Container terminals are taking diesel machines off the quay. We build port machines and need a battery-electric straddle carrier. It drives over a container, picks it up, carries it between quay crane and yard, and sets it on the ground or on another container. A driver on board works it facing either way and must see the corners being picked up. Fleets run nearly round the clock, so tyres and wearing parts must be changed at the terminal. This is a premium machine: lost hours cost our customers more than the purchase does, though price still counts.

| Need | Target or limit |
|---|---|
| Output | 60 a year |
| Containers | ISO 668, 20 and 40 ft, 2,591 and 2,896 mm high, ISO 1161 top corners |
| Payload, container included | 40 t, up to 60% at one end |
| Stacking | one 2,896 mm container over another, at least 100 mm clear |
| Lifting speed, laden | at least 15 m/min |
| Travel, laden, level | at least 25 km/h; stops from top speed within 20 m |
| Turning round with a 40 ft container | within a 14 m circle |
| Pick-up error taken up | 250 mm to each side, 5° |
| Change between 20 and 40 ft | at most 30 s |
| Load on any wheel | at most 20 t |
| Length, width, height, unladen, wheels straight | at most 12.5, 6 and 13 m |
| Work between charges | at least 3 round trips, 400 m each way |
| Time at the charger | at most 3 min |
| Terminal's charger | overhead contact 6.5 to 7.5 m up, 750 V DC, up to 1,000 A |
| Surroundings | outdoors, -20 to 45 °C, IP54 |

# The design

## What 40 t does to a machine with no floor

The lane must stay open, so two side frames are joined only at the top. I estimate 50 t with an empty container, and use 90 t laden.

- Hoist: 40 t plus about 12.8 t of spreader and lifting beams: 52.8 × 9.81 = 518 kN.
- A 60/40 container puts its weight 1.2 m off centre. With lifting beams 5.78 m apart, one carries 28.3 t of payload. Each of its four rope falls then pulls (28.3 + 6.4) × 9.81 / 4 = 85 kN.
- A trip takes about (11 MJ rolling + 4.8 starting + 2.5 lifting) / 0.8, plus 1.3 kWh for auxiliaries: 7.7 kWh.

## Choices that set the layout

| Question | Taken | Rejected, and why |
|---|---|---|
| Wheels | six, 15 t on average | Four: 22.5 t, over the limit. Eight: 11 t, but two more steered legs |
| Lifting | one electric winch, four ropes | Four cylinders: 518 kN × 0.3 m/s = 155 kW through oil, and four corners to keep level |
| Battery | 59 kWh, charged during work | An 8 h shift at 12 trips an hour needs 740 kWh. At 420 kg per 19.8 kWh that is 15.7 t, which breaks the wheel limit |
| Spreader arms | 25.4 mm walls, S355 | Half the wall in high-strength steel: about 1.7 times the sag |

## Wheels that turn almost sideways

Turning on the spot needs atan(3,850/2,150) = 60.8° at the end wheels; all six steer 62°. Each tyre stands under its kingpin on a single inboard arm, so it comes off outward. A fork would need a second leg outside the tyre.

A side force of half the average wheel load bends the kingpin most at its lower bush: 73.5 kN × 2.115 m = 155 kN m, or 288 MPa in a 177.5 mm bar with a 63.5 mm bore. On a 19.3 t wheel it is 370 MPa, which calls for 42CrMo4, with a yield of about 500 at this size; fatigue at the sleeve's edge must still be worked out. The bore carries the drive's cable and hoses. A shrunk sleeve keeps the crown top's weld off the pin.

Turning a loaded tyre at standstill takes about 15 kN m. The 100/50 cylinder pulls 124 kN at 210 bar, and its lever shrinks to 125 mm at the worse lock: 15.5 kN m, too near that estimate to prove it. The hexagonal kingpin head slides in a bronze collar, so the cylinder doesn't follow the rubber spring.

## Driving and stopping

The four corner wheels have 70 kW drives; the middle pair idles. At 30 km/h, 280 kW gives 34 kN, against about 18 kN of rolling resistance. Four 35 kN m service brakes give 4 × 35 / 0.745 = 188 kN, or 2.1 m/s².

## One shaft keeps four corners level

Four 22 mm ropes make eight falls. At an even 64.8 kN each, the drums need 4 × 64.8 × 0.23 = 60 kN m, or 600 N m at the motor through 100:1. The motor's brake holds 2,000 N m. Lifting at 18 m/min takes 155 kW of its 200.

Each drum takes half the torque through the 127 mm line shaft: 74 MPa of shear, to which bending must still be added. The rope lies in a round groove, which spreads its pressure; over two turns remain at the lowest point. Load cells watch the rope ends.

Polyamide shoes guide the lifting beams on strips 127 mm deep, so they keep hold while the open portal spreads by 100 mm.

## Meeting a container that stands askew

A carriage on each lifting beam shifts 300 mm either way. Opposed shifts turn the spreader by asin(600/5,780) = 6.0°. One cylinder pushes while the other pulls, 83 kN together, against about 328 kN × 0.15 = 49 kN of friction at the heavy end of a 60/40 load.

The spreader hangs on four grade 8 chains; the worst carries about 17 t of its 31.5 t. They let it settle on an uneven container.

## Reaching from 20 to 40 ft

Four booms slide side by side in two sheaths. At 40 ft each bears 98 kN at 3.46 m from its mouth pad: 340 kN m / 2.35 × 10⁶ mm³ = 145 MPa, or 153 with its own weight. A 60/40 container and a hoist factor of 1.18 make that about 215 MPa, against a yield of 345. The tip bends about 20 mm.

An extended end frame loads its pads with about 59 kN. At 0.25 friction it needs 15 kN; the cylinder is rated for 25. Hard stops take the braking force at both lengths.

A twistlock's narrowest loaded section is 36 mm across: at the heavy end, with the hoist factor, 118 kN × 1.18 / 1,018 mm² = 136 MPa; notch and fatigue are yet to be reckoned. A sprung landing pin blocks each lock until the spreader has landed.

## Power, cables and cab

Three 220 V, 90 Ah lithium titanate packs stand in the right hood, and the inverters in the left. The contact dome stands ahead of the right front column. A folding arm takes one hybrid cable to the spreader, and energy chains follow the telescope.

The cab hangs ahead of the front cross beam, with floor windows and a seat that turns 180°.

## Making sixty a year

Sixty carriers don't pay for forming dies, so the structure is stock plate and section. Only sheaves and idler hubs repeat a shape that is worth a casting pattern.

| Pieces | Material | Process and what it asks |
|---|---|---|
| Side beams, feet, wheel arms | S355 | cut plate, welded; long flanges in three butt-welded lengths |
| Columns, top beams, booms, sheaths | S355 section | sawn, drilled; plates carry the bolted joints |
| Kingpins | 42CrMo4 | sawn, drilled, ground, hard chromed; one diameter throughout |
| Kingpin housings | S355 | turned; bush seats finished in line after welding |
| Bushes, crank collars | phosphor bronze | turned; collars also milled and broached |
| Sheaves, idler hubs | ductile iron | sand-cast, turned |
| Drum barrels | S355 | turned, one right-hand and one left-hand groove |
| Twistlocks | 42CrMo4 | turned, milled, hardened |
| Shoes, pucks | PA6 | shoes sawn and milled, pucks turned |
| Hoods, cab | S235 | cut sheet, formed where needed; service panels bolted |

Wheel drives, winch gearmotor, bearings, cylinders, tyres, rubber springs, batteries and inverters are bought.

## Putting it up and keeping it going

1. Weld, finish and paint the frames; press in the bushes.
2. Push each leg up through its housing; fit collar, crank and cylinder.
3. Stand up the side frames, with their columns on eight M24 bolts and two dowels each.
4. Place the lifting beams between them, then bolt on the equipped top frame.
5. Hang cab, cable arm and spreader; reeve the ropes, fill the oil and test with overload.

Shoes unbolt, and grease nipples serve the kingpins.

## Verdict on each target

| Target | Verdict |
|---|---|
| 60 a year | suits these processes; not costed |
| Containers | met: locks 5,853 to 11,985 mm apart, and down to 2,430 mm for the 2,591 mm box |
| 40 t, 60/40 | missed until the ropes grow, as below; then to be tested. Booms about 215 of 345 MPa |
| 100 mm over a stack | to be tested. The limit switch stops the locks at 6,135 to 6,190 mm. Less two containers, 50 mm of spring and 20 of boom, 270 to 330 mm remains before tyre squash, some 50 mm under load. The heavy end of a 60/40 container hangs lower still: 3.1 t more on a wheel takes 23 mm of spring and 10 of tyre, or 33 × 6.1 / 3.85 = 52 mm at the container's end. That leaves 168 to 228 mm; switches and hoist stops 150 mm lower would leave only 18 to 78 |
| 15 m/min | met: 18 |
| 25 km/h | to be tested: the drives reach 30, but the tyres' rating at 19 t is still open; if it falls short, they must be larger |
| Stop in 20 m | to be tested; 8.33² / (2 × 2.1) = 16.5 m |
| 14 m circle | missed with a 60/40 load: 12.5 m over the extended spreader, if the loaded end wheels reach 60.8° at standstill. A 19.3 t wheel needs about 15 × (19.3 / 15)^1.5 = 22 kN m, not 15.5: the cylinders must pull at least 22 / 0.125 = 176 kN, or more if the measured torque asks for it, and their posts, the cranks and the collars be proved for it |
| 250 mm, 5° | met one at a time: 300 mm or 6.0°. Missed together: 5° leaves 48 mm of shift. Question to the buyer: must one pick-up take both? That needs 252 + 250 = 502 mm of shift and a wider lane |
| 30 s | met: 3,066 / 125 = 24.5 s |
| 20 t on a wheel | to be weighed: 15 + 3.1 for 60/40 + 1.2 for side shift = 19.3 t, before the carrier's own imbalance. Work that out first; beyond 0.7 t, equipment must move |
| Size | met: 11.1 × 5.3 × 11.4 m, of 12.5 × 6 × 13 |
| Three trips | to be tested: 23 of 59 kWh |
| 3 min charge | to be tested: 23 kWh at 660 V × 900 A takes 140 s |
| Charger | height met: dome's top at 7.19 m, within 6.5 to 7.5. Voltage open: no converter stands between 750 V and the packs' 660. Question to the buyer: does the charger follow the battery's voltage? If not, one must be added |
| Weather, IP54 | to be tested, once the packs' cooling at 45 °C and the steel's toughness at -20 °C are worked out |
| Driver's view | to be tested, after drawing sight lines to all four locks, facing both ways |
| Wearing parts changed at the terminal | to be tested: tyres and shoes unbolt, but pressed-in pucks need carriages lifted and end frames drawn out |

The trade-offs I accept, and the faults that stay open:

- The drums are small, 460 mm at the rope's centre or 21 rope diameters. That saves torque and costs rope life. The rope's grade and its clamps on the drum must still be proved for a heavy end lifted at full side shift, with the ropes 1,450 mm from the middle: 85 × (1 + 300 / 1,450) = 103 kN a fall. The strongest 22 mm ropes break near 450 kN, 4.4 times that; hoist class M6, for work nearly round the clock, asks 5.6. So ropes, sheaves and drums must grow, to 26 mm rope at least.
- Until the steering cylinders are stronger, a wheel carrying more than its share may not steer at standstill near full lock; the carrier must roll.
- At full lock the tyres stand 1,422 mm from the middle and the rubber mud flaps 1,297, while a fully shifted container reaches 1,519. So while a locked container's top hangs below 4.9 m, the controller must hold all wheels within 5° until both carriages stand within 20 mm of the middle; at full lock the flaps then clear it by some 50 mm. While any wheel is turned further than 5°, it must also bar shifting such a container off the middle and lowering a shifted one below that height. Over an unlocked container nothing holds the wheels: the driver must keep them nearly straight until the carrier is clear of it. A sensor in the lane must be added to limit the steering there.
- Thick booms are heavy.
- The battery's 1,000 A is shared, so the drives can't all peak together.
- Tipping in bends with a raised container is not yet proved. The controller must cap speed by load, hoist height and steering angle; the caps have to be worked out and tested, and will slow some trips.

Not yet in the model that follows:

- Its release waits for the speed caps, thicker ropes with proved clamps, the stronger steering cylinders, the steering interlocks, the open sums above and the buyer's answers on pick-up error and charger.

design.py (build123d, millimetres) builds the pieces and their assembly, and ends with product, the parts list, where each made piece names the folder of its shop programs. Its other words: bodies: what moves as one, the first standing still; joins: how the copies of a body hold; joints: a tree, each at 0 in the pose drawn; stops: copies that meet at the end of a range; loops: pins that close a linkage; couples: gears, screws, belts and cables; rolls: how it runs on the floor; springs: their two ends; cables: drawn only; order: each copy with the way it comes from, and how far; show: about six seconds of the product at work; along: threaded on before the wire is fixed; seat: steadied by a rider; yearly: how many are made in a year; spec: the ratings, loads, sizes and flows of such a product; drives: what moves each axis; tools: tool points with their payload; tolerances: datums, sizes and fits that matter, by piece. Part 1 of 7:

FILE: design.py
"""Battery-electric shuttle carrier: a six-wheeled straddle carrier that stacks containers one over one."""
from math import acos, atan2, copysign, cos, degrees, dist, hypot, pi, radians, sin, sqrt, tan

from build123d import *


X, Y, Z = Vector(1, 0, 0), Vector(0, 1, 0), Vector(0, 0, 1)  # forward, left, up
BASE = (Align.CENTER, Align.CENTER, Align.MIN)
BOTH = (-1, 1)


def circle_of(pcd, count, start=0.0):
    turns = [radians(start + 360 * k / count) for k in range(count)]
    return [(pcd / 2 * cos(a), pcd / 2 * sin(a)) for a in turns]


def grid(xs, ys):
    return [(x, y) for x in xs for y in ys]


# Stock plate, named by its nearest whole millimetre
T3, T5, T6, T8, T10, T13, T16 = 3.04, 4.76, 6.35, 7.94, 9.53, 12.7, 15.88
T19, T25, T32, T38, T51, T76 = 19.05, 25.4, 31.75, 38.1, 50.8, 76.2
SEAM = 0.2  # a hole over the piece that is welded into it
RING_PRESS = 0.045  # a side, on a bush, or on a taper bearing's cup that turns under its load
SHEAVE_PRESS = 0.024  # a side: the middle of P6, which leaves a sheave's rollers their clearance
WASHER_T, NIPPLE_TAP = 1.6, 8
CLEAR = {4: 4.5, 6: 6.6, 8: 9, 10: 11, 12: 13.5, 16: 17.5, 20: 22, 24: 26}  # ISO 273 medium
PITCH = {4: 0.7, 6: 1, 8: 1.25, 10: 1.5, 12: 1.75, 16: 2, 20: 2.5, 24: 3, 42: 4.5}
HEX_HEAD = {6: (10, 4), 8: (13, 5.3), 10: (16, 6.4), 12: (18, 7.5), 16: (24, 10), 20: (30, 12.5), 24: (36, 15)}  # ISO 4017

S355, S235, ALLOY = "structural steel S355", "mild steel S235", "alloy steel 42CrMo4"
BRONZE, NYLON = "phosphor bronze", "PA6"
YELLOW, GREY, DARK, LIGHT = "#e6b400 paint", "#8d94a3 paint", "#36373d paint", "#bcb8b8 paint"
WHITE, BLUE, BLACK = "#f0f0f2 paint", "#4d7896 paint", "black paint"

# Side frames. On each side v is measured inboard from the wheels' centre line.
AXLE_X, TRACK_Y = 3850, 2150
BEAM_W, BEAM_LOW, BEAM_TOP = 660.4, 2130, 3030
BEAM_MID, WEB_H = (BEAM_LOW + BEAM_TOP) / 2, BEAM_TOP - BEAM_LOW - 2 * T13
SEGMENT = 2720  # three butt-welded lengths, as the laser table is 3000 long
BEAM_END, WEB_V = 1.5 * SEGMENT, 320
DIAPHRAGM_X = (-3430, -2290, -1940, -450, 450, 1560, 1925, 2290, 3430)  # under the cylinder posts, their gussets' toes and the column feet
WEB_HOLE, WEB_HOLES, APRON = 60, grid((3520,), (2445, 2565)), (440, 260, 190)
GUARD_LOW, GUARD_SOLE, GUARD_LEG_X, GUARD_NOSE_X = 2020, 720, 4870, 4980
GUARD_ROOT_X = BEAM_END + T32 + T19
GUARD_BOLT_Z, GUARD_BOLT_V, GUARD_SLOT_X = (2270, 2730), 230, 4280
COLUMN_X, COLUMN_L, COLUMN_TOP = 2890, 317.5, 9300
FOOT_LONG, FOOT_SHORT, FOOT_TOP = 1110, 490, 3830
FOOT_H, FOOT_LEAN = FOOT_TOP - T25 - BEAM_TOP, (FOOT_LONG - FOOT_SHORT) / 2
FOOT_BOLTS = grid((-195, 195), (-255, -85, 85, 255))
DOWEL, DOWEL_L, FOOT_DOWELS = 20, 50, grid((-195, 195), (0,))

# Kingpin, crank and spring
STEER, DROOP, BOUNCE = 62, 60, 100  # from where the carrier stands with an empty box; the rated load takes 50 of the bounce
KINGPIN_BAR, KINGPIN_D, KINGPIN_BORE, KINGPIN_TOP = 177.8, 177.5, 63.5, 3030  # hollow piston-rod bar, peeled and straightened as sold
SLEEVE_D, SLEEVE_L, HEAD_SPIGOT, HEAD_BEVEL = 228.6, 55, 20, 18
CAP_R, REBOUND_T, WIPER_T, OVERRUN = 100, 20, 4, 12  # overrun: the bump buffer may give this much before any steel meets
KINGPIN_WAY, KINGPIN_WAY_Z, CROWN_WAY = 63, 1660, (130, 64)  # for a wheel drive's cable and three hoses
HOUSING_D, HOUSING_WALL, HOUSING_LOW, HOUSING_L = 304.8, 44.45, 2070, 990
HOUSING_TOP, DOUBLER_D = HOUSING_LOW + HOUSING_L, 450
BUSH_D, BUSH_L, BUSH_PROUD = 220, 160, 35  # the lower bush reaches through the thrust bearing, and centres its cage and both washers
UPPER_BUSH_L, UPPER_SEAT = 100, 190
COLLAR_D, COLLAR_TOP, JOURNAL_D, COLLAR_FLANGE, COLLAR_SEAT = 200, 3325, 232, 60, 60.6
GREASE_Z, GREASE_HOLE, HEX_PLAY = (2086, 3120), 10, 0.15  # nipples for the lower bush, and for the upper bush, the journal and the hexagon
KEEPER_PCD = 262
KEEPER_BOLTS = circle_of(KEEPER_PCD, 6, 30)
CRANK_R, CRANK_LOW, CRANK_BOSS_R, CRANK_AF, CABLE_WAY = 280, 3200, 138, 180, 50
CRANK_T = 75.5  # ground from 3 inch plate, so that its circlip always goes in
CRANK_TOP, COLLAR_LOW = CRANK_LOW + CRANK_T, HOUSING_TOP - COLLAR_SEAT
HEX_BAR, HEX_AF, HEX_LOW = 152.4, 152, KINGPIN_TOP + BOUNCE + OVERRUN  # 183 of bronze bear on the hardened flats: 21 MPa at the rated torque
HEX_L, CAP_BOLTS = COLLAR_TOP + WIPER_T + DROOP + REBOUND_T - KINGPIN_TOP, circle_of(92, 6)
EYE_PIN, EYE_W, END_PLAY, POST_D = 60, 56, 0.5, 114.3
POST_RUN, POST_V = 1850, 170
STEER_BORE, STEER_ROD, STEER_STROKE, STEER_NECK = 100, 50, 500, 90
STEER_LENGTH = hypot(POST_RUN, CRANK_R - POST_V)
STEER_CLOSED = 1600  # the piston is the end stop: it bottoms just past full lock each way, before the rod reaches the collar
THRUST_D, THRUST_H, THRUST_WASHER = 270, 37, 11

# Wheel, arm and hub
TYRE_R, TYRE_W, RIM_R, RIM_W, RIM_LIP = 745, 440, 317.5, 286, 385  # 16.00-25 on an 11.25 inch rim
CROWN_LOW, CROWN_TOP, CROWN_R = 1580, 1755, 175
CROWN_WEB_X, CROWN_WEB_V, ARM_EDGE_X, KNEE_WEB_V = 135, -70, 240, 170  # four webs take the knee's moment
SPRING_H, SPRING_PLATE = HOUSING_LOW - THRUST_H - CROWN_TOP, 12
BUMP_H = SPRING_H - SPRING_PLATE - BOUNCE - REBOUND_T  # the sleeve rises so far inside the spring
ARM_V0, ARM_V1, ARM_HALF, ARM_R = 255, 400, 315, 260
ARM_CAVITY_V = (ARM_V0 + ARM_V1) / 2
RING_D, RING_BORE, RING_V, RING_L = 431.8, 332, 252, 150
DRIVE_PCD, WHEEL_BOLTS = 381, circle_of(425, 12)
DRIVE_BOLTS = [p for k, p in enumerate(circle_of(DRIVE_PCD, 16)) if k not in (0, 2, 8, 14)]  # the lines' three ways and the dowel take the other places
DRIVE_BAY, OIL_WAY, OIL_PORT_R, BRAKE_PORT_V = 40, 30, 110, 376  # the drive's plug and unions stand in a bay that is open to the inner side
OIL_WAYS = [Vector(1, s).normalized() for s in BOTH]
HAND_HOLE, HAND_HOLE_Z, HAND_BOLTS = (110, 200), 390, grid((-72, 72), (-75, 75))
HUB_FACE, HUB_PILOT, HUB_FLANGE_D, DISC_T = -60, 370, 470, 16
IDLER_FLANGE_T, IDLER_SHANK, IDLER_SPIGOT = 35, 160, 40
TAPER_BORE, TAPER_D, TAPER_W, TAPER_V = 140, 210, 45, 95  # 32028
TAPER_CORNER, SPINDLE_FILLET = 2.5, 2  # a cone's corner, and the largest fillet that it clears
HUB_OUT, HUB_IN, HUB_CAP_BOLTS = -125, 120, circle_of(260, 6)
CAP_CORD, CAP_CHAMFER = 3, 4.1  # the cap squeezes its O-ring by a fifth, in the corner that this chamfer leaves
MUDGUARD_R, MUDGUARD_ARC, MUDGUARD_W = CROWN_LOW - TYRE_R - T8, 55, 480
FLAP_T, FLAP_W, FLAP_ARC, FLAP_BOLT_ARC = 6, 440, (47, 112), 51

# Fittings on the side frames
BAR_L, BAR_W, BAR_HOLE, FOOT_T = 240, 50.8, 90, 4  # the tapped bar under every small fitting
PUMP_AT, PUMP_PAD, PUMP_BOLT = (-600, -40), 480, 205
VALVE_AT, VALVE_PAD, VALVE_BOLT = (2110, -150), 300, 122
OIL_COOLER_AT, OIL_COOLER = (1060, -30), (500, 190, 320)
TANK_AT, TANK_L, TANK_W, TANK_H = (-1400, -110), 640, 360, 520
FILTER_BOLTS, FILTER_GUARD, FILTER_HOLE = grid((-95, 95), (0,)), (520, 203.2, 480), 124
SUCTION_D, SUCTION_L, SUCTION_Z = 60.3, 70, 3125
RETURN_D, RETURN_V, RETURN_Z, PUMP_PORT_X = 25.4, 90, 3160, 200  # from the oil cooler and from the pump's case, under the oil level
BOX_AT, BOX_L, BOX_H, BOX_D, BOX_EAR = (2900, -180), 700, 520, 250, 375
BOARD_L, BOARD_W, BOARD_T, BOARD_BOSS = 230, 100, 1.6, 12
GLAND_Z, GLAND_X, BOARD_HOLES = 110, (-60, 0, 60), grid((-110, 35, 110), (-45, 45))
LID_BOLTS = grid((-325, 325), (25, BOX_H - 25))
GUIDE_X, GUIDE_W, GUIDE_LOW, GUIDE_V, GUIDE_RISE = -1160, 460, 450, 150, 320
BEACON_X, SCANNER_X, STOP_AT, LAMP_Z, LOW_LAMP_AT = 100, 4870, (-240, 1500), 8400, (250, 6920)
CLEAT, CLEAT_Z = (260, 40, 50), range(7950, 4500, -850)

# Ladders, platforms and rails
PIPE, PIPE_WALL, PIPE_BEND, KNEE_PIPE, RAIL_H = 42.4, 3, 110, 33.7, 1100
NARROW, SHORT, MEDIUM, LONG, WIDE, TALL, KNEE_SHORT, KNEE_NOTCH = 380, 620, 760, 1100, 1300, 1600, 15, 42.5  # no gap between rails is over 120, ISO 14122-3
STILE, RUNG_D, RUNG_L, RUNG_PITCH = (25.4, 50.8, 3), 25.4, 431.8, 280
STILE_Y = (RUNG_L + STILE[0]) / 2
SIDE_LADDER_X, SIDE_LADDER_LOW, SIDE_LADDER_L, LADDER_GAP = 1190, 360, 3140, 140  # 150 for the toes, ISO 2867
STAGE_X, STAGE_V, STAGE_Z, DECK_RIM = (300, 1850), (-330, 480), 3500, 110
LEG, STAGE_LEGS = (50.8, 50.8, 3), grid((560, 1560), (-280, 30))
CAGE_FOOT, CAGE_LEAN, CAGE_L = (1440, -1980), 10.3, 5480
CAGE_R, CAGE_STRAIGHT, CAGE_HOOPS, FLAT_BAR = 320, 400, (2180, 3620, 5060), 50.8
STAIR_RISE, STAIR_RUN, STAIR_STEP = 900, 600, 250

# Columns
COLUMN = (COLUMN_L, BEAM_W, T10)
COLUMN_LOW, COLUMN_Y = FOOT_TOP + T38, TRACK_Y - BEAM_W / 2
FLARE_H, FLARE_W = 155, (FOOT_SHORT - COLUMN_L) / 2 - 8
STRIP = STRIP_W, STRIP_T, _ = 76.2, 127, T8  # so deep that the shoes keep their hold while the portal spreads by 100
STRIP_LOW, STRIP_TOP, STOP_H = 3080, 7570, 50
HEAD_W, HEAD_LOW, HEAD_TOP = 381, 8380, 9270
HEAD_BOLTS, HEAD_DOWELS = grid((-148, 148), (60, 330, 580, 830)), grid((-148, 148), (170,))
LIFT_LOW, HOIST_DOWN, HOIST_UP, SHOE_H = 4040, 800, 3110, 300
LIFT_BOX = (101.6, 355.6, T10)
LIFT_MID, LIFT_TOP = LIFT_LOW + LIFT_BOX[1] / 2, LIFT_LOW + LIFT_BOX[1]
LIMIT_X, LIMIT_Z = 142, LIFT_MID + SHOE_H / 2 + HOIST_UP - 150  # a shoe's cheek passes beside the switch; the winch needs 90 to stop from full speed
COLUMN_WAYS = (8600, 8510)  # cables enter here and run down inside
BRACKET, BRACKET_L, BRACKET_Z, BRACKET_V = (76.2, 76.2, T5), 1780, 6800, 210
STRUT_RUN, STRUT_LEAN = 850, 30
DOME_X, DOME_L, DOME_W, DOME_BOLTS = 4170, 1340, 560, grid((-620, 620), (-120, 120))
LANDING_Z, LANDING_L, CAB_STAGE_Z, CAB_STAGE_L, CAB_STAGE_GAP = 4300, 1420, 7080, 2400, 740
LANDING_W, LANDING_RIM, LANDING_END = BEAM_W - 40, DECK_RIM + 40, COLUMN_X + COLUMN_L / 2 + LANDING_L
PULPIT_STAIR, CAB_STAIR = (STAIR_RISE, STAIR_RUN), (LANDING_Z - BEAM_TOP, 340)
STAIR_BAR_X, NOSE_RAIL_X = LANDING_END + CAB_STAIR[1] - 30, 5150
GROUND_LADDER_X, GROUND_LADDER_L, GROUND_RUNGS = 5090, 3650, 10
STAGE_BEARER_V, CAB_STAGE_V = (-400, 300), (-440, 500)  # 610 in front of the cab ladder's rungs
BEARER = (50.8, 152.4, T5)
CAB_LADDER_X, CAB_HOOPS = 3400, (1180, 2060, 2550)  # over the landing; the lowest hoop is open toward the stair
GATE_AT, GATE_W, GATE_BAR = (960, -320), 780, 25
TOP_LOW, HATCH_X = 8660, (1600, 2520)

# Top frame
CROSS, LONG_BEAM, OUTRIGGER, SILL = (203.2, 609.6, T13), (203.2, 406.4, T10), (101.6, 177.8, T6), (50.8, 177.8, T5)
CROSS_TOP, CROSS_Y = TOP_LOW + CROSS[1], COLUMN_Y - T32 - T25
CROSS_IN, CROSS_OUT = COLUMN_X - CROSS[0] / 2, COLUMN_X + CROSS[0] / 2
KNEE_L, KNEE_H, KNEE_X = 500, 260, 68
LONG_Y, LONG_TOP = 800, TOP_LOW + LONG_BEAM[1]
LONG_GUSSET_L, LONG_GUSSET_Y, GUSSET_TOE = 200, (LONG_Y - 76, LONG_Y + 76), 10  # over a long beam's two walls
LONG_SIDE, SILL_Y, SILL_X = LONG_Y + LONG_BEAM[0] / 2, 2310, (-2700, 2570)
OUTRIGGER_X, SILL_TOP = (-2200, -950, -130, 760, *HATCH_X), TOP_LOW + SILL[1]
DECK_Z, CENTRE_DECK_L, CENTRE_DECK_W = SILL_TOP + T5, 2700, 1490
JOIST, JOIST_X = (T19, 76.2), (-2620, -1780, -1350, -540, 220, 1180, 2060)  # between the cross webs
ROOT_PAD, ROOT_Y = (180, LONG_BEAM[1] + 10), LONG_SIDE + T38
DECK_WAY_Y = 1376
TRAY_X, TRAY_Y, TRAY_W, TRAY_H = (-2300, 1050), -1625, 650, 260
TRAY_STRAP_X, SILL_BOLT_X, SILL_BOLT_Z = (-2240, -1070, -500, 170, 820), (-2620, 2210, 2360), 8790
HATCH_DECK_W, MAST_H, ANTENNA_AT = 692, 1980, (-515, 330)

# Hoods and what they hold
HOOD_X, HOOD_Y, HOOD_L, HOOD_W, HOOD_H, HOOD_R = {-1: -2680, 1: -2180}, 1640, 4100, 1180, 1130, 80
HOOD_SEAMS, HOOD_BROW, HOOD_NOSE_Z, HOOD_KINK_Z, HOOD_GAP = (380, 2060, 3630), 3860, 860, 720, 3
ROOF_SKIRT = 120  # roof and sides are panels of their own, as the laser table is 1500 wide
PANEL_H, PANEL_BOLT_X, PANEL_BOLT_Z, ROOF_BOLT_Y = HOOD_H - ROOF_SKIRT - HOOD_GAP, 22, (280, 660), 300
HOOP_W, LOUVRE_PITCH = 76.2, 80
RIB, RIB_Z, PANEL_PATCH, PANEL_PATCH_X = (1220, 25), (105, 30), (110, 210), (530, 1910)
RACK_X, RACK_BAYS, RACK_Y, RACK_BOLT_X, RACK_BOLT_Y = (430, 3630), (830, 1610, 2470, 3220), 290, 320, 235
CASE_L, CASE_W, CENTRE_RACK_X = 720, 420, -3000
LINK_SOCKETS = grid((-260, 260), (260,))  # the DC link's minus pole
SOCKETS = [(x, z) for z in (260, 380) for x in (-180, 180, -90, 90, 0)] + LINK_SOCKETS + grid((135, -135), (320,))
LEAD_SOCKETS, SOCKET_D, LEAD_SOCKET_D, SOCKET_L = [(16 * k - 200, 80 + 50 * (k % 3)) for k in range(30)], 56, 24, 30  # each small lead has its own
COOLANT_X, COOLANT_Z, EARTH_AT = 250, 140, (3300, -1560)

# Winch and ropes
ROPE, ROPE_R, ROPE_Y, ROPE_PITCH = 22, 230, 1450, 25
PEDESTAL_H, PEDESTAL_Y, PEDESTAL_W, PEDESTAL_BOLT = 260, (1020, 1725), 100, 165
DRUM_Z, DRUM_Y, DRUM_L, DRUM_GROOVED = CROSS_TOP + T51 + PEDESTAL_H, 1370, 570, 525
DRUM_R, DRUM_SEAT, DRUM_BORE, DRUM_FLANGE_R = 227, 211, 368.3, 278
GROOVES = DRUM_GROOVED // ROPE_PITCH
GROOVE_FLOOR, GROOVE_R, GROOVE_OPENING, CREST_R = ROPE_R - ROPE / 2, 11.7, 60, 0.8  # the rope lies in a round seat, which opens to rounded crests
SHAFT_D, SHAFT_L, LOCKING_D, LOCKING_L, GRIP = 127, 3580, 180, 130, 0.02  # taper sleeves are drawn as tightened
DRUM_HUB_D, CLAMP_L, CLAMP_H, CLAMP_AT = 241.3, 60, 30, (0.04, 0.10, 0.16, 0.22)  # four clamps, so many turns from a rope's end
CLAMP_HEEL, HEEL_R = 30, ROPE_R + 0.1  # a clamp's heel is a rib of the rope's section, which rides on the groove's tool marks
ROPE_ENDS, WRAPS, GROOVE_START = (19, 8.75), 3.5, 0.25  # in turns: where the two ropes end, and what lies on the barrel as drawn; over two stay at the lowest
GEAR_BOLTS = grid((-180, 180), (-225, 225))
GEAR_RIB_W, GEAR_RIB_Y = 100, 258
COVER_L, COVER_H, COVER_Y, COVER_Z = 550, 580, (1060, 1810), 9900
SHEAVE_R, SHEAVE_W, SHEAVE_PIN, SHEAVE_BEARING_D, SHEAVE_GAP, FLAG = 244, 56, 80, 125, 61.5, 66
CHEEK_HOLE, KEEPER_R = SHEAVE_PIN + 0.4, SHEAVE_R + 4
TOP_SHEAVE = (COLUMN_X - 2 * ROPE_R, DRUM_Z - 2 * ROPE_R)
ANCHOR_Z, ANCHOR_L, ANCHOR_W, STUD, LOAD_CELL_H, NUT_H = 8690, 190, 150, 42, 30, 63
TAKE_UP, BACK_NUT_H = 75, 21  # each way, at three of the ropes' ends; the right rear one, under the hood, is let right out and is their datum
STUD_L = BACK_NUT_H + T38 + LOAD_CELL_H + NUT_H + 12 + 2 * TAKE_UP  # the nuts level the beams
DUCT, DUCT_Y, DUCT_LOW = (203.2, 76.2, 3), 1530, DRUM_Z - 270
SHEAVE_GUARD_X, SHEAVE_GUARD_H, SHEAVE_GUARD_Y, SHEAVE_GUARD_BAR = (1430, 2700), 560, 270, 310
SHEAVE_GUARD_BARS, SHEAVE_GUARD_MID = (-300, 300), -1296
WINCH_RAIL, WINCH_RAIL_X = (1660, 1000), -2605  # ISO 2867
SHAFT_GUARD_Y, SHAFT_GUARD_Z, SHAFT_GUARD_W, GEAR_NOTCH = (190, 975), (9175, 9690), CROSS[0] + 2 * (T19 + T3), (90, 210)
GUSSET_SLOT = (30, CROSS_TOP + 2 - SHAFT_GUARD_Z[0])  # wide, high
LEFT_COVER_L, LEFT_COVER_Y, LEFT_COVER_FOOT, MOTOR_NOTCH = COVER_L + HOOD_X[1] - HOOD_X[-1], (858, COVER_Y[1]), -270, (100, 220)

# Way over the front cross beam
WALK_X, WALK_Y, WALK_BEARER, TOE_BOARD = (2990, 3700), (-2300, 2050), (50.8, 127, T5), 100
WALK_Z = CROSS_TOP + WALK_BEARER[1] + T5
PULPIT_X, PULPIT_Y, PULPIT_Z = (3060, 3620), (-2260, -950), WALK_Z + STAIR_RISE

# Lifting beams. Along each, x is measured outward from the columns' centre line.
SHOE_W, SHOE_T, SHOE_PLAY, SHOE_BOLTS, SHOE_LEAD = 120, 40, 1.5, grid((-30, 30), (-90, 90)), (4, 20)  # three pads at each end: a sole and two jaws
SOLE_Y, JAW_X = COLUMN_Y - STRIP_T - 3, STRIP_W / 2 + SHOE_PLAY + SHOE_T  # 3 free on each side, so that the beam doesn't jam when the frame bends
LIFT_BOX_X, LIFT_END = 230, SOLE_Y - SHOE_T - T32
LIFT_OUT, LIFT_IN = LIFT_BOX_X + LIFT_BOX[0] / 2, LIFT_BOX_X - LIFT_BOX[0] / 2
LOW_SHEAVE_Z = 4625
SHIFT, SKEW, SKEW_SLOT, CARRIAGE_L, SKIRT_L, SKIRT_BOLTS = 300, 6, 36, 1780, 500, (-200, -120, -40, 40, 120, 200)
PUCK_D, PUCK_T, GUIDE_PUCK_T, PUCK_PEG, PUCK_Y = 100, 12.5, 9.5, 24, (-840, -735, 735, 840)
SKIRT_PLAY, SKIRT_PUCK_Y, SKIRT_PUCK_DROP = 2, 160, 115
CARRIAGE_HALF, CHAIN_WINDOW, YOKE_SEAT = LIFT_OUT + SKIRT_PLAY + GUIDE_PUCK_T, (340, 160), (200, 130)
CARRIAGE_TOP = LIFT_TOP + T10 + PUCK_T + T51
PIN, PIN_EYE, PIN_COLLAR = 35, 50.8, 25
SHIFT_BORE, SHIFT_ROD, SHIFT_NECK, SHIFT_CLOSED, SHIFT_PIN_Y = 63, 36, 90, 850, 150
YOKE_FOOT_D, YOKE_H, YOKE_GAP, YOKE_SHOE_Y = 150, 200, 38.1, 810  # the shoes stand outside the chains, so no load can tip the yoke
YOKE_LOW, YOKE_LIFT = CARRIAGE_TOP + T5 + T25, 1.5  # the circlip stands this much further off, for the scatter of the welded seat
CHAIN_WIRE, CHAIN_PIN, CHAIN_Y, CHAIN_LOW = 32, 50, 660, 3960  # all four stay taut up to 0.36 g in a bend, and to 0.27 g with the cargo 200 off centre
CHAIN_LINKS = [(190, 56), *[(96, 42)] * 3, (190, 56)]  # inside length and width
CHAIN_TOP = CHAIN_LOW + sum(length for length, _ in CHAIN_LINKS) - CHAIN_PIN
SWAY_POST_W, SWAY_POST_TOP, SWAY_BUFFER_Z, SWAY_BUFFER_Y, SWAY_GAP, BUFFER_D, BUFFER_H = 116, 4235, 4150, 63, 40, 100, 50
SWAY_STOP, SWAY_STOP_LOW, SIDE_BUFFER_Z = (203.2, 101.6, T10), 4165, 4200

# Folding arm that takes the cables down to the spreader
ARM_TOP, ARM_ELBOW, ARM_FOOT, ARM_Y = (2330, 8560), (-470, 6550), (2530, 4730), -900
ARM_TUBE, ARM_END = (101.6, PIN_EYE, T5), 50
ARM_LOOP_R, ARM_LOOP_HELD = 250, 500  # the cable goes round the elbow in a free loop, and is held so far from it

# Spreader. ISO 668 and ISO 1161: 20 ft container, lock centres 5853 x 2259, top openings 124.5 x 63.5
BOX_SIZE, BOX_TOP, LOCK_X, LOCK_Y, CASTING, CASTING_ROOF = (6058, 2438, 2591), 3230, 2926.5, 1129.5, (178, 162, 118), 28.5
TELESCOPE = (11985 - 5853) / 2
END_BEAM, END_BEAM_LOW = (254, 304.8, T13), 3345
SHEATH, SHEATH_Y, SHEATH_Z = (431.8, 457.2, T13), 330, 3583  # landed at 40 ft it sinks 36 through the booms' play, and its lowest bolts stay 20 over the corner fittings
SHEATH_X = LOCK_X - END_BEAM[0] / 2 - T38  # at 20 ft the end beams bear on the mouths' collars
SHEATH_TOP, SHEATH_SIDE, LANE = SHEATH_Z + SHEATH[1] / 2, SHEATH_Y + SHEATH[0] / 2, SHEATH_Y - SHEATH[0] / 2
BOOM, BOOM_OFFSET, BOOM_TAIL, SIDE_PUCK_X = (177.8, 406.4, T25), 101, -2700, (-2600, -420)  # 3.8 of play a side, for the sections' bow and scatter
BOOM_CORNER = 1.5 * BOOM[2]  # a hot-finished section
TAIL_PUCK_X, TOP_PUCK_X, TIE_X = (-2620, -2510, -2400), (-1700, 2160), (-2240, 0, 2240)  # no hole lies where a boom bends most
MOUTH_PAD, PAD_BOLT_X = (440, 100), (-55, 55)
DOUBLER_L, TAIL_DOUBLER_X = 460, 555  # over the booms' tails at 40 ft
MOUTH_X, SHEATH_LOW = SHEATH_X - DOUBLER_L / 2, SHEATH_Z - SHEATH[1] / 2
END_BEAM_TOP, BOOM_NOSE = END_BEAM_LOW + END_BEAM[1], LOCK_X - END_BEAM[0] / 2 - T13
HANGER_X, HANGER_LOW, HANGER_TOP, LUG_R, LUG_TOP, LUG_FLAG = 2400, END_BEAM_TOP + 10, 3850, 65, 95, 30  # flag: degrees above level
LUG_TIE_Z = (3800, 3990)  # between the booms and the sway stops
REST_Y = 460  # the chains go 153 slack before a lifting beam comes to rest on two buffers here
DRAW, DRAW_X, DRAW_Y, DRAW_STOP_L, FORK_BOLT_Z = (50.8, 76.2, T6), (-870, 3000), 44, 150, 3828
DRAW_Z, DRAW_BOLTS, SLIDER_D, SLIDER_X = END_BEAM_TOP + DRAW[1] / 2, (20, 50), 40, 100
TROUGH, TROUGH_LOW = (190, 2340, 40), END_BEAM_TOP - PUCK_T - T3
LINKS, LINKS_ROOM, LINKS_R, LINKS_X, LINKS_END = (54, 35), (38, 25), 75, (-960, 890), 50  # the energy chain, from its bend at 20 ft to its fixed end
LINKS_Z, LINKS_BOLTS = SHEATH_TOP + T10 + LINKS[1] / 2 - LINKS_R, grid((LINKS_X[1] - 70, LINKS_X[1] - 20), (44,))
LOCK_HOUSING_D, LOCK_HOUSING_H, LOCK_SHANK, LOCK_HEAD = 177.8, 175, 50, (104, 56)
LOCK_FLOAT, BALL_D, BALL_R, BALL_SEAT_H, BALL_STACK, BALL_RECESS = 6, 92, 67, 21, 29, 4  # each lock hangs on a spherical washer, and floats this far each way
LANDING_GAP = 16  # landed, the heads turn this far under the corner fittings' roofs, and the landing pins are pushed up as far
LOCK_NECK_Z, LOCK_NECK, LOCK_RELIEF = -CASTING_ROOF - 0.2, 44, (10, 4)  # the reliefs over the head and under the thread: width, radius
LOCK_GUIDE_TOP, LOCK_GUIDE_LEAD, LOCK_POCKET_R = 36, 12, 12
LOCK_RISE, ROTOR_GAP = 1.5, 7  # a cone that misses its hole rises until its guide block bears in the housing, short of the rotor
LOCK_POCKET = (LOCK_HEAD[0] + 2 * LOCK_FLOAT, LOCK_HEAD[1] + 2 * LOCK_FLOAT, LOCK_GUIDE_TOP + LOCK_RISE - LANDING_GAP)
LANDING_PIN, LANDING_PIN_Y, LANDING_HEAD, LANDING_SPRING = 20, 72, (40, 12), (3, 30, 60, 72)  # head: across, high; spring: wire, across, fitted, free
LANDING_ROOF = LANDING_HEAD[1] + LANDING_SPRING[2]
BLOCKER_R, BELL_R = LANDING_PIN_Y - LANDING_PIN / 2 - 0.5, LANDING_PIN_Y - LANDING_HEAD[0] / 2 - 1
END_BEAM_Y, LOCK_BOLTS = LOCK_Y - LOCK_HOUSING_D / 2 - T19, circle_of(150, 4, 45)
LOCK_WASHER_Z = LOCK_HOUSING_H - BALL_RECESS + BALL_STACK
LOCK_NUT_Z = LOCK_WASHER_Z + T5
LOCK_DRIVE_Z, LOCK_DRIVE = LOCK_NUT_Z + NUT_H + 12, (32, 24, 28)
LOCK_ACTUATOR_H, LOCK_PORT_X, LOCK_SOCKET_Z = 190, 60, LANDING_ROOF + 45
GUIDE_OUT = BOX_SIZE[1] / 2 + 12
REACH_BORE, REACH_ROD, REACH_NECK, REACH_PINS, REACH_Y, REACH_Z = 100, 70, 140, 3470, 645, END_BEAM_TOP + T19
REACH_SPARE = 10  # of stroke beyond each hard stop, so that the piston never bottoms
REACH_CLOSED, REACH_STROKE = REACH_PINS - REACH_SPARE, TELESCOPE + 2 * REACH_SPARE
SPINE_Y, SPINE_L, SPINE_H, BRIDGE_X, BRIDGE_W, BRIDGE_TOP = 430, 2000, 440, 300, 900, 4330
SPREADER_NODE_X, SPREADER_NODE_Y, PACK_X, ACCUMULATOR_X = 1380, 180, 1180, 1900
PACK_TANK, PACK_PAD_X, PACK_MOTOR_D = (690, 360, 400), 250, 260  # the booms' rods and the accumulator take 34 l of its 80
PACK_BOLTS = grid((-PACK_PAD_X - VALVE_BOLT, PACK_PAD_X + VALVE_BOLT), (-VALVE_BOLT, VALVE_BOLT))
PACK_PORTS = [(y, PACK_TANK[2] + z) for z in range(24, 180, 38) for y in range(-120, 80, 38)]  # one for each hose and lead

# Cab: its side outline runs from the floor's rear edge, forward and over the roof
CAB_Y, CAB_W, CAB_WAIST = 905, 1330, 8700
CAB_FLOOR, CAB_ROOF, CAB_BEACON_AT = 7230, 9400, (5270, 600)
CAB_OUTLINE = [(3720, CAB_FLOOR), (5380, CAB_FLOOR), (5720, 8980), (5400, CAB_ROOF), (3850, CAB_ROOF), (3540, 9080), (3540, CAB_WAIST)]
VENT, VENT_AT = (320, 60), grid((4230, 5130), (8790,))
CAB_NECK_Z = (CAB_WAIST + CAB_OUTLINE[5][1]) / 2
CAB_FRAME, GLASS_T, GLASS_LAP, MULLION_X = 80, 6, 25, (4560, 4660)
DOOR_X, DOOR_SLIDE = (3860, 4560), 630  # on the left side
DOOR_BOLTS, DOOR_HOLE = grid((3815, 5200), (CAB_FLOOR + 35, CAB_WAIST - 35)), 11  # wide holes under washers let the track be set
CAB_BEAM, CAB_BEAM_LOW, CAB_BEAM_END = (101.6, 203.2, T10), 9050, 5340
CAB_JOIST, CAB_JOIST_END, CAB_BRACE_RUN = (152.4, 101.6, T6), 4800, 280
CAB_BEAM_Y, CAB_BEAM_TOP = (CAB_W + CAB_BEAM[0]) / 2 + 10, CAB_BEAM_LOW + CAB_BEAM[1]
BEAM_LAMP_AT = (5280, CAB_Y - CAB_BEAM_Y - 18)
CAB_MOUNT_Z = CAB_BEAM_TOP + T19
CAB_MOUNT_X, CAB_MOUNT_H, SEAT_X, CAB_STOP_AT = (4050, 5100), 40, 4600, (5180, -580)
FLOOR_WINDOW, FLOOR_WINDOW_X, FLOOR_GLASS_T, FLOOR_BEARER_X = (500, 1000), (4150, 5050), 21.5, (4435, 4765)  # the driver sees the locks through these
CLIMATE_Y, CLIMATE_HOLE, CLIMATE_OUT, CLIMATE_BOLTS = -340, (260, 480), 300, grid((-100, 100), (-262, 262))  # through the wall over the rear window
ROOF_RIB_X, TRANSOM_Z, TRANSOM_W, CAB_LAMP_Y = (3900, 4320), 8020, 40, -500
BEAM_COVER_X, BEAM_COVER, BEAM_COVER_BOLTS = 4540, (640, 100), (-280, -200, 0, 200, 280)


# ---------------------------------------------------------------- what every piece shares
PIECES = {}


def made(name, material=S355, finish=YELLOW, **words):
    """Lists a piece that the shop makes."""
    PIECES[name] = {"folder": name.lower().replace(" ", "_").replace("-", "_"), "material": material, "finish": finish, **words}
    return lambda make: make


def bought(name, sold_as, finish=None, kg=None, material="steel", **words):
    """Lists a standard part or a unit that is sold as such."""
    PIECES[name] = {"bought": sold_as, **words}
    if finish:
        PIECES[name].update(finish=finish, material=material)
    if kg:
        PIECES[name]["grams"] = kg * 1000
    return lambda make: make


def tapped(d, points, way, depth):
    """The tapped holes of a bought unit."""
    return [{"male": False, "d": d, "pitch": PITCH[d], "from": list(p), "to": list(Vector(p) + way * depth)} for p in points]


def mid(thickness):
    """A plate is sketched here, so that it lies evenly about z = 0 and serves left and right."""
    return Plane.XY.offset(-thickness / 2)


def outline(*corners):
    """A polygon through (x, y), or (x, y, radius) where the corner is rounded."""
    points = [c[:2] for c in corners]
    if sum(a[0] * b[1] - b[0] * a[1] for a, b in zip(points, points[1:] + points[:1])) < 0:
        points.reverse()
    with BuildSketch(mode=Mode.PRIVATE) as s:
        Polygon(*points, align=None)
        for x, y, r in (c for c in corners if len(c) == 3):
            fillet(s.vertices().sort_by_distance((x, y, 0))[0], r)
    return s.sketch


def lug(centre, radius, start, *rest):
    """A round end about centre, joined by tangents to the corners, which run anticlockwise from start."""
    def touch(p, hand):
        a = atan2(p[1] - centre[1], p[0] - centre[0]) + hand * acos(radius / dist(p, centre))
        return centre[0] + radius * cos(a), centre[1] + radius * sin(a)
    with BuildSketch(mode=Mode.PRIVATE) as s:
        add(outline(start, *rest, touch(rest[-1], 1), centre, touch(start, -1)))
        with Locations(centre):
            Circle(radius)
    return s.sketch


def holes(d, points):
    """Round holes in the sketch that is open."""
    with Locations(*points):
        Circle(d / 2, mode=Mode.SUBTRACT)


def drill(d, points, way, depth, point=False):
    """Holes in the part that is open; a blind one ends in the drill's point."""
    with Locations(*[Plane(origin=p, z_dir=way) for p in points]):
        Cylinder(d / 2, depth, align=BASE, mode=Mode.SUBTRACT)
        if point:
            with Locations((0, 0, depth)):
                Cone(d / 2, 0, 0.3 * d, align=BASE, mode=Mode.SUBTRACT)


def grease_way(radius, z):
    """A tapped seat for a nipple, and its way in through the wall of the tube that is open."""
    drill(6, [(radius, 0, z)], -X, NIPPLE_TAP)
    drill(5, [(radius, 0, z)], -X, radius)


def block(x0, x1, y0, y1, z0, z1, mode=Mode.ADD):
    """A box between these faces, in the part that is open."""
    with Locations((x0, y0, z0)):
        Box(x1 - x0, y1 - y0, z1 - z0, align=(Align.MIN,) * 3, mode=mode)


def peg(d, points, way, length):
    """Round bosses on the part that is open."""
    with Locations(*[Plane(origin=p, z_dir=way) for p in points]):
        Cylinder(d / 2, length, align=BASE)


def hollow_section(w, h, wall, corner=None):
    """A hollow section; a cold-formed one has corners of two walls' radius."""
    corner = corner or 2 * wall
    with BuildSketch(mode=Mode.PRIVATE) as s:
        RectangleRounded(w, h, corner)
        RectangleRounded(w - 2 * wall, h - 2 * wall, corner - wall, mode=Mode.SUBTRACT)
    return s.sketch


def box_tube(section, length, mitres=(0, 0)):
    """A sawn length along z; the mitres lean its two ends about y."""
    spare = section[0] * any(mitres)
    with BuildPart() as p:
        with BuildSketch(Plane.XY.offset(-spare)):
            add(hollow_section(*section))
        extrude(amount=length + 2 * spare)
        if spare:
            for z, angle, keep in zip((0, length), mitres, (Keep.TOP, Keep.BOTTOM)):
                split(bisect_by=Plane(origin=(0, 0, z), z_dir=(-sin(radians(angle)), 0, cos(radians(angle)))), keep=keep)
    return p.part


def strip(length, width, thickness):
    """A plain rectangular plate about its middle."""
    with BuildPart() as p:
        Box(length, width, thickness)
    return p.part


def plate(t, *corners):
    """A plate cut to this outline."""
    with BuildPart() as p:
        with BuildSketch(mid(t)):
            add(outline(*corners))
        extrude(amount=t)
    return p.part


def turned(*profile):
    """A piece turned about z from its half section of (radius, z)."""
    with BuildPart() as p:
        with BuildSketch(Plane.XZ):
            add(outline(*profile))
        revolve(axis=Axis.Z)
    return p.part


def bent(d, wall, radius, path):
    """Tube or rod bent at one radius through the corners of path, which lies in the plane z = 0."""
    with BuildPart() as p:
        with BuildLine() as line:
            FilletPolyline(*path, radius=radius)
        with BuildSketch(Plane(origin=(*path[0], 0), z_dir=Vector(path[1]) - Vector(path[0]))):
            Circle(d / 2)
            if wall:
                Circle(d / 2 - wall, mode=Mode.SUBTRACT)
        sweep(path=line.wire())
    return p.part


def folded(t, radius, path):
    """The section of sheet that is folded at the corners of path, its mid line, with this inside radius."""
    corners = [Vector(c) for c in path]
    ways = [(b - a).normalized() for a, b in zip(corners, corners[1:])]
    faces = {1: [], -1: []}
    for corner, before, after in zip(corners, ways[:1] + ways, ways + ways[-1:]):
        out, turn = Z.cross(before + after) / (1 + before.dot(after)), before.cross(after).Z
        for hand, face in faces.items():
            c = corner + out * (hand * t / 2)
            face.append((c.X, c.Y, radius + t * (hand * turn < 0)) if abs(turn) > 1e-6 else (c.X, c.Y))
    return outline(*faces[1], *faces[-1][::-1])


def rolled(t, radius, start, end, width):
    """Sheet rolled to this inside radius about z, from one angle to another."""
    with BuildPart() as p:
        with BuildSketch(Plane.XZ.rotated((0, 0, start))):
            with Locations((radius + t / 2, 0)):
                Rectangle(t, width)
        revolve(axis=Axis.Z, revolution_arc=end - start)
    return p.part


def hex_bolt(d, length):
    flats, head = HEX_HEAD[d]
    with BuildPart() as p:
        with BuildSketch():
            RegularPolygon(flats / 2, 6, major_radius=False)
        extrude(amount=head)
        peg(d, [(0, 0, 0)], -Z, length)
    return p.part


def cap_screw(d, length, head, key):
    with BuildPart() as p:
        Cylinder(head / 2, d, align=BASE)
        peg(d, [(0, 0, 0)], -Z, length)
        with BuildSketch(Plane.XY.offset(d)):
            RegularPolygon(key / 2, 6, major_radius=False)
        extrude(amount=-0.55 * d, mode=Mode.SUBTRACT)
    return p.part


def circlip(groove, t, lugs, back, plier, wide, gap):
    """DIN 471, sprung into its groove."""
    inner, across = groove / 2, (gap + wide) / 2
    with BuildPart() as p:
        with BuildSketch() as s:
            with Locations((0, 0.2 * back)):
                Circle(inner + 0.8 * back)
            with Locations((-across, -0.6 * inner), (across, -0.6 * inner)):
                Rectangle(wide, inner + lugs, align=(Align.CENTER, Align.MAX))
            Circle(inner + lugs, mode=Mode.INTERSECT)
            Circle(inner, mode=Mode.SUBTRACT)
            Rectangle(gap, inner + 2 * lugs, align=(Align.CENTER, Align.MAX), mode=Mode.SUBTRACT)
            fillet(s.vertices(), 0.15 * back)
            holes(plier, grid((-across, across), [-sqrt((inner + lugs - plier) ** 2 - across**2)]))
        extrude(amount=t)
    return p.part


def chamber(bore, closed, stroke, neck):
    """How far a cylinder's floor and gland lie from its rear eye."""
    gland = closed - neck - 0.7 * bore
    return gland - stroke - 0.6 * bore, gland


def cylinder_barrel(bore, rod, closed, stroke, pin, eye_w, neck):
    """An oil cylinder's barrel along x, from its rear eye at the origin; the pins stand upright."""
    end, outer, (floor, gland) = closed - neck, 1.15 * bore, chamber(bore, closed, stroke, neck)
    with BuildPart() as p:
        Cylinder(0.9 * pin, eye_w)
        peg(0.95 * eye_w, [(0, 0, 0)], X, 1.3 * pin)
        peg(0.8 * bore, [(1.3 * pin, 0, 0)], X, floor - 1.3 * pin)
        peg(outer, [(floor - 0.3 * bore, 0, 0)], X, end - floor + 0.3 * bore)
        peg(0.3 * bore, [(floor + 0.2 * bore, 0, 0), (gland - 0.2 * bore, 0, 0)], Z, 0.72 * bore)  # ports
        drill(bore, [(floor, 0, 0)], X, gland - floor)
        drill(rod + 0.2, [(gland, 0, 0)], X, end - gland)
        drill(pin + 0.2, [(0, 0, -eye_w)], Z, 2 * eye_w)
    return p.part


def cylinder_rod(bore, rod, stroke, pin, eye_w, neck):
    """Its rod and piston along -x, from the rod eye at the origin."""
    piston = neck + 0.7 * bore + stroke
    with BuildPart() as p:
        Cylinder(0.9 * pin, eye_w)
        peg(0.9 * eye_w, [(0, 0, 0)], -X, 1.3 * pin)
        peg(rod, [(-1.2 * pin, 0, 0)], -X, piston - 1.2 * pin)
        peg(bore - 0.2, [(-piston, 0, 0)], -X, 0.6 * bore)
        drill(pin + 0.2, [(0, 0, -eye_w)], Z, 2 * eye_w)
    return p.part


@bought("Frame bolt, thread lock", "ISO4017 M24x55")
def make_frame_bolt():
    return hex_bolt(24, 55)


@bought("Wheel bolt", "ISO4017 M20x45")
def make_wheel_bolt():  # grade 10.9; its preload at 560 N m locks it
    return hex_bolt(20, 45)


@bought("Drive bolt, thread lock", "ISO4017 M24x180")
def make_drive_bolt():  # grade 10.9 at 960 N m: twelve hold 84 kN m by friction, against 62 from both brakes
    return hex_bolt(24, 180)


@bought("Bolt M12, thread lock", "ISO4017 M12x35")
def make_bolt_m12():
    return hex_bolt(12, 35)


@bought("Shoe bolt", "ISO4017 M12x60")
def make_shoe_bolt():  # over two diameters deep in the polyamide, which locks it
    return hex_bolt(12, 60)


@bought("Bolt M8, nylon patch", "ISO4017 M8x16")
def make_bolt_m8():
    return hex_bolt(8, 16)


@bought("Washer M8", "ISO7089 M8")
def make_washer_m8():
    return turned((4.2, 0), (8, 0), (8, WASHER_T), (4.2, WASHER_T))


@bought("Dowel", "dowel pin DIN 7979 20 m6 x 50, hardened, with a lead-in at each end", "ground steel", 0.12)
def make_dowel():
    r = DOWEL / 2
    return turned((0, 0), (r - 1, 0), (r, 3.5), (r, DOWEL_L - 3.5), (r - 1, DOWEL_L), (0, DOWEL_L))


@bought("Grease nipple", "straight cone-headed nipple M6 for a grease gun", "zinc steel", 0.0031,
        threads=[{"male": True, "d": 6, "pitch": PITCH[6], "from": [0, 0, -5.5], "to": [0, 0, 0]}])
def make_grease_nipple():
    with BuildPart() as p:
        add(turned((0, -5.5), (2.4, -5.5), (3, -4.9), (3, 3), (2.45, 4.4), (2.45, 5.8), (3.25, 6.8), (3.25, 7.9), (1.6, 10.5), (0, 10.5)))
        with BuildSketch():
            RegularPolygon(3.5, 6, major_radius=False)
        extrude(amount=3)
        drill(2.5, [(0, 0, -5.5)], Z, 8.5)
    return p.part


# ---------------------------------------------------------------- side frames
@made("Side flange end")
def make_side_flange_end():
    with BuildPart() as p:
        with BuildSketch(mid(T13)):
            Rectangle(SEGMENT, BEAM_W)
            holes(HOUSING_D + SEAM, [(AXLE_X - SEGMENT, 0)])
        extrude(amount=T13)
    return p.part

@made("Side flange middle")
def make_side_flange_middle():
    with BuildPart() as p:
        with BuildSketch(mid(T13)):
            Rectangle(SEGMENT, BEAM_W)
            holes(HOUSING_D + SEAM, [(0, 0)])
        extrude(amount=T13)
    return p.part


@made("Side web")
def make_side_web():
    return strip(SEGMENT, WEB_H, T10)


@made("Inner end web")
def make_inner_end_web():
    with BuildPart() as p:
        add(make_side_web())
        drill(WEB_HOLE, [(x - SEGMENT, z - BEAM_MID, T10 / 2) for x, z in WEB_HOLES], -Z, T10)
    return p.part


@bought("Web plug", "blanking plug for a 60 mm hole", "black rubber", 0.06, "rubber EPDM")
def make_web_plug():  # shuts a hole through which a kingpin housing's welds are inspected
    hole = WEB_HOLE / 2 + 0.04
    return turned((0, -3), (hole + 6, -3), (hole + 6, 0), (hole, 0), (hole, T10 + 2), (hole - 2, T10 + 5), (0, T10 + 5))


@made("Spring apron")
def make_spring_apron():  # shields a wheel's spring and thrust bearing; the grease gun goes through its hole
    top, low, high = APRON
    with BuildPart() as p:
        add(plate(T10, (-top / 2, 0), (-low / 2, -high, 30), (low / 2, -high, 30), (top / 2, 0)))
        drill(40, [(0, GREASE_Z[0] - BEAM_LOW, T10 / 2)], -Z, T10)
    return p.part


@made("Diaphragm")
def make_diaphragm():
    with BuildPart() as p:
        with BuildSketch(mid(T10)) as s:
            Rectangle(2 * (WEB_V - T10), WEB_H)
            chamfer(s.vertices(), 30)  # the long welds run through
            RectangleRounded(340, 520, 120, mode=Mode.SUBTRACT)
        extrude(amount=T10)
    return p.part


@made("Side end plate")
def make_side_end_plate():
    with BuildPart() as p:
        with BuildSketch(mid(T32)):
            Rectangle(BEAM_W, BEAM_TOP - BEAM_LOW)
            holes(24, grid((-GUARD_BOLT_V, GUARD_BOLT_V), [z - BEAM_MID for z in GUARD_BOLT_Z]))
            holes(60, [(0, 0)])  # vent
        extrude(amount=T32)
    return p.part


@made("Kingpin housing")
def make_kingpin_housing():
    outer, raw, seat, journal = HOUSING_D / 2, HOUSING_D / 2 - HOUSING_WALL, BUSH_D / 2, JOURNAL_D / 2
    low, high, shoulder = BUSH_L - BUSH_PROUD, HOUSING_L - UPPER_SEAT, HOUSING_L - COLLAR_SEAT
    with BuildPart() as p:
        add(turned((seat + 1, 0), (outer, 0), (outer, HOUSING_L), (journal + 1, HOUSING_L), (journal, HOUSING_L - 1), (journal, shoulder), (seat + 0.5, shoulder),
                   (seat, shoulder - 0.5), (seat, high), (raw, high), (raw, low), (seat, low), (seat, 1)))
        drill(12, [(y, x, HOUSING_L) for x, y in KEEPER_BOLTS], -Z, 34, point=True)
        grease_way(outer, GREASE_Z[0] - HOUSING_LOW)
    return p.part


@made("Housing doubler")
def make_housing_doubler():
    with BuildPart() as p:
        with BuildSketch(mid(T25)):
            Circle(DOUBLER_D / 2)
            holes(HOUSING_D + SEAM, [(0, 0)])
        extrude(amount=T25)
    return p.part


def bush(length):
    outer, bore = BUSH_D / 2 + RING_PRESS, KINGPIN_D / 2 + 0.2  # pressing it in takes a quarter of this play
    return turned((bore + 1, 0), (outer - 1, 0), (outer, 2), (outer, length - 2), (outer - 1, length), (bore + 1, length), (bore, length - 1), (bore, 1))


@made("Kingpin bush", BRONZE, "bronze")
def make_kingpin_bush():
    with BuildPart() as p:
        add(bush(BUSH_L))
        drill(GREASE_HOLE, [(0, 0, GREASE_Z[0] - HOUSING_LOW + BUSH_PROUD)], X, BUSH_D)
    return p.part


@made("Upper kingpin bush", BRONZE, "bronze")
def make_upper_kingpin_bush():
    return bush(UPPER_BUSH_L)


@made("Foot cheek")
def make_foot_cheek():
    with BuildPart() as p:
        with BuildSketch(mid(T13)):
            add(outline((-FOOT_LONG / 2, 0), (FOOT_LONG / 2, 0), (FOOT_SHORT / 2, FOOT_H), (-FOOT_SHORT / 2, FOOT_H)))
            holes(76, [(0, 190), (0, 300)])
        extrude(amount=T13)
    return p.part


@made("Foot slope")
def make_foot_slope():
    half, length = BEAM_W / 2 - T13, hypot(FOOT_H, FOOT_LEAN)
    with BuildPart() as p:
        with BuildSketch(mid(T13)):  # the notch passes the steering cylinder and a spanner
            add(outline((6, -half), (length, -half), (length, half), (540, half), (540, -180, 80), (170, -180, 80), (170, half), (6, half)))
        extrude(amount=T13)
    return p.part


@made("Foot top")
def make_foot_top():
    with BuildPart() as p:
        with BuildSketch(mid(T25)):
            Rectangle(FOOT_SHORT, BEAM_W)
            holes(CLEAR[24], FOOT_BOLTS)
            holes(DOWEL, FOOT_DOWELS)
            holes(150, [(0, 0)])
        extrude(amount=T25)
    return p.part


@made("Guard root")
def make_guard_root():
    with BuildPart() as p:
        with BuildSketch(mid(T19)):
            Rectangle(2 * WEB_V, BEAM_TOP - GUARD_LOW, align=(Align.CENTER, Align.MIN))
            holes(CLEAR[24], grid((-GUARD_BOLT_V, GUARD_BOLT_V), [z - GUARD_LOW for z in GUARD_BOLT_Z]))
            holes(240, [(0, BEAM_MID - GUARD_LOW)])
        extrude(amount=T19)
    return p.part


@made("Guard side")
def make_guard_side():
    leg, nose, top, sole = GUARD_LEG_X - GUARD_ROOT_X, GUARD_NOSE_X - GUARD_ROOT_X, BEAM_TOP - T6 - GUARD_LOW, GUARD_SOLE + T6 - GUARD_LOW
    with BuildPart() as p:
        with BuildSketch(mid(T6)):
            add(outline((0, 0), (leg, 0), (leg, sole), (nose, sole), (nose, top), (0, top)))
            with Locations(*[(GUARD_SLOT_X - GUARD_ROOT_X, z - GUARD_LOW) for z in GUARD_BOLT_Z]):
                SlotOverall(250, 160, mode=Mode.SUBTRACT)  # hand holes for the bolts
        extrude(amount=T6)
    return p.part


@made("Guard nose")
def make_guard_nose():
    return rolled(T6, WEB_V - T6, -90, 90, BEAM_TOP - GUARD_SOLE - 2 * T6)


def guard_plan(start):
    with BuildPart() as p:
        with BuildSketch(mid(T6)):
            with BuildLine():
                Polyline((0, WEB_V), (start - GUARD_NOSE_X, WEB_V), (start - GUARD_NOSE_X, -WEB_V), (0, -WEB_V))
                ThreePointArc((0, -WEB_V), (WEB_V, 0), (0, WEB_V))
            make_face()
            holes(30, [(150, 0)])  # cable way above, drain below
        extrude(amount=T6, dir=Z)
    return p.part


@made("Guard lid")
def make_guard_lid():
    return guard_plan(GUARD_ROOT_X)


@made("Guard sole")
def make_guard_sole():
    return guard_plan(GUARD_LEG_X)


@made("Guard soffit")
def make_guard_soffit():
    return strip(GUARD_LEG_X - GUARD_ROOT_X, 2 * (WEB_V - T6), T6)


@made("Guard back")
def make_guard_back():
    return strip(GUARD_LOW - GUARD_SOLE, 2 * (WEB_V - T6), T6)


# ---------------------------------------------------------------- steering and suspension
@made("Kingpin", ALLOY, "chrome")
def make_kingpin():
    with BuildPart() as p:
        Cylinder(KINGPIN_D / 2, KINGPIN_TOP - CROWN_LOW - T25, align=BASE)
        Cylinder(KINGPIN_BORE / 2, KINGPIN_TOP, align=BASE, mode=Mode.SUBTRACT)
        drill(KINGPIN_WAY, [(0, 0, KINGPIN_WAY_Z - CROWN_LOW - T25)], X, KINGPIN_D)
    return p.part


@made("Kingpin sleeve")
def make_kingpin_sleeve():  # shrunk on, so that the kingpin has no weld where it bends most; its free top carries the bump buffer
    bore, free, top = KINGPIN_D / 2 - RING_PRESS, KINGPIN_D / 2 + 1.25, SLEEVE_L + BUMP_H
    return turned((bore + 1, 0), (SLEEVE_D / 2, 0), (SLEEVE_D / 2, top), (free, top), (free, SLEEVE_L + 4), (bore, SLEEVE_L), (bore, 1))


@made("Bump buffer", "rubber NBR", "black rubber")
def make_bump_buffer():  # 90 Shore A; it meets the spring's top plate, so that a blow goes through the thrust bearing into the housing
    with BuildPart() as p:
        with BuildSketch(mid(REBOUND_T)):
            Circle(SLEEVE_D / 2)
            holes(KINGPIN_D + 4.5, [(0, 0)])
        extrude(amount=REBOUND_T)
    return p.part


def head_blank():
    """A spigot centres the head in the kingpin, and a bevel takes a deep weld."""
    spigot, land, corner = (KINGPIN_BORE - SEAM) / 2, KINGPIN_BORE / 2 + 8, HEX_AF * 0.6
    return turned((0, -HEAD_SPIGOT), (spigot - 1, -HEAD_SPIGOT), (spigot, 1 - HEAD_SPIGOT), (spigot, 0), (land, 0), (corner, HEAD_BEVEL), (corner, HEX_L), (0, HEX_L))


@made("Kingpin head", ALLOY, "chrome")
def make_kingpin_head():  # its hardened and ground flats slide in the crank's collar
    with BuildPart() as p:
        add(head_blank())
        with BuildSketch(Plane.XY.offset(-HEAD_SPIGOT)):
            RegularPolygon(HEX_AF / 2, 6, major_radius=False)
            holes(CABLE_WAY, [(0, 0)])
        extrude(amount=HEAD_SPIGOT + HEX_L, mode=Mode.INTERSECT)
        drill(12, [(x, y, HEX_L) for x, y in CAP_BOLTS], -Z, 34, point=True)
    return p.part


@made("Kingpin cap")
def make_kingpin_cap():
    with BuildPart() as p:
        with BuildSketch(mid(T19)):
            Circle(CAP_R)
            holes(CABLE_WAY, [(0, 0)])
            holes(CLEAR[12], CAP_BOLTS)
        extrude(amount=T19)
    return p.part


@made("Rebound buffer", "rubber NBR", "black rubber")
def make_rebound_buffer():  # the leg hangs on it at full droop, where its spring is all but free
    with BuildPart() as p:
        with BuildSketch(mid(REBOUND_T)):
            Circle(CAP_R)
            RegularPolygon(HEX_AF / 2 + HEX_PLAY, 6, major_radius=False, mode=Mode.SUBTRACT)
        extrude(amount=REBOUND_T)
    return p.part


@made("Head wiper", "rubber NBR", "black rubber")
def make_head_wiper():  # keeps grit out of the collar, and grease in it
    with BuildPart() as p:
        with BuildSketch(mid(WIPER_T)):
            Circle(COLLAR_D / 2)
            RegularPolygon(HEX_AF / 2 - 0.2, 6, major_radius=False, mode=Mode.SUBTRACT)
        extrude(amount=WIPER_T)
    return p.part


def collar_blank():
    """The journal, the neck with a DIN 471 groove over the crank, and the pilot for the broach."""
    bore, pilot, neck, journal = KINGPIN_D / 2 + 1.25, HEX_AF / 2, COLLAR_D / 2, JOURNAL_D / 2 - 0.15
    step, groove, top = (z - COLLAR_LOW for z in (HEX_LOW, CRANK_TOP + END_PLAY, COLLAR_TOP))
    return turned((bore, 0), (journal - 1, 0), (journal, 1), (journal, COLLAR_FLANGE), (neck, COLLAR_FLANGE), (neck, groove), (neck - 2.5, groove), (neck - 2.5, groove + 4.15),
                  (neck, groove + 4.15), (neck, top - 1), (neck - 1, top), (pilot, top), (pilot, step + 4), (bore, step))


@made("Crank collar", BRONZE)
def make_crank_collar():  # the crank's bush in the housing, and the liner for the kingpin's head
    with BuildPart() as p:
        add(collar_blank())
        with BuildSketch():
            RegularPolygon(HEX_AF / 2 + HEX_PLAY, 6, major_radius=False)
        extrude(amount=COLLAR_TOP - COLLAR_LOW, mode=Mode.SUBTRACT)
        with BuildSketch(Plane.XY.offset(CRANK_LOW - COLLAR_LOW)):  # six flats for the crank
            Circle(COLLAR_D)
            RegularPolygon(CRANK_AF / 2 + GRIP, 6, major_radius=False, mode=Mode.SUBTRACT)
        extrude(amount=COLLAR_TOP - CRANK_LOW, mode=Mode.SUBTRACT)
        grease_way(COLLAR_D / 2, GREASE_Z[1] - COLLAR_LOW)
        drill(GREASE_HOLE, [(JOURNAL_D / 2, 0, COLLAR_FLANGE / 2)], -X, JOURNAL_D / 2)  # lets the grease out to the journal
    return p.part


@bought("Crank circlip", "shaft circlip DIN 471 200 x 4, groove 195 x 4.15", "blackened spring steel", 0.23, "spring steel")
def make_crank_circlip():
    return circlip(195, 4, 14.2, 14, 4, 12, 20)


@made("Steering crank")
def make_steering_crank():
    with BuildPart() as p:
        with BuildSketch(mid(CRANK_T)):
            add(lug((0, 0), CRANK_BOSS_R, (CRANK_R + 70, -55), (CRANK_R + 70, 55)))
            RegularPolygon(CRANK_AF / 2, 6, major_radius=False, mode=Mode.SUBTRACT)
            holes(EYE_PIN, [(CRANK_R, 0)])
        extrude(amount=CRANK_T)
    return p.part
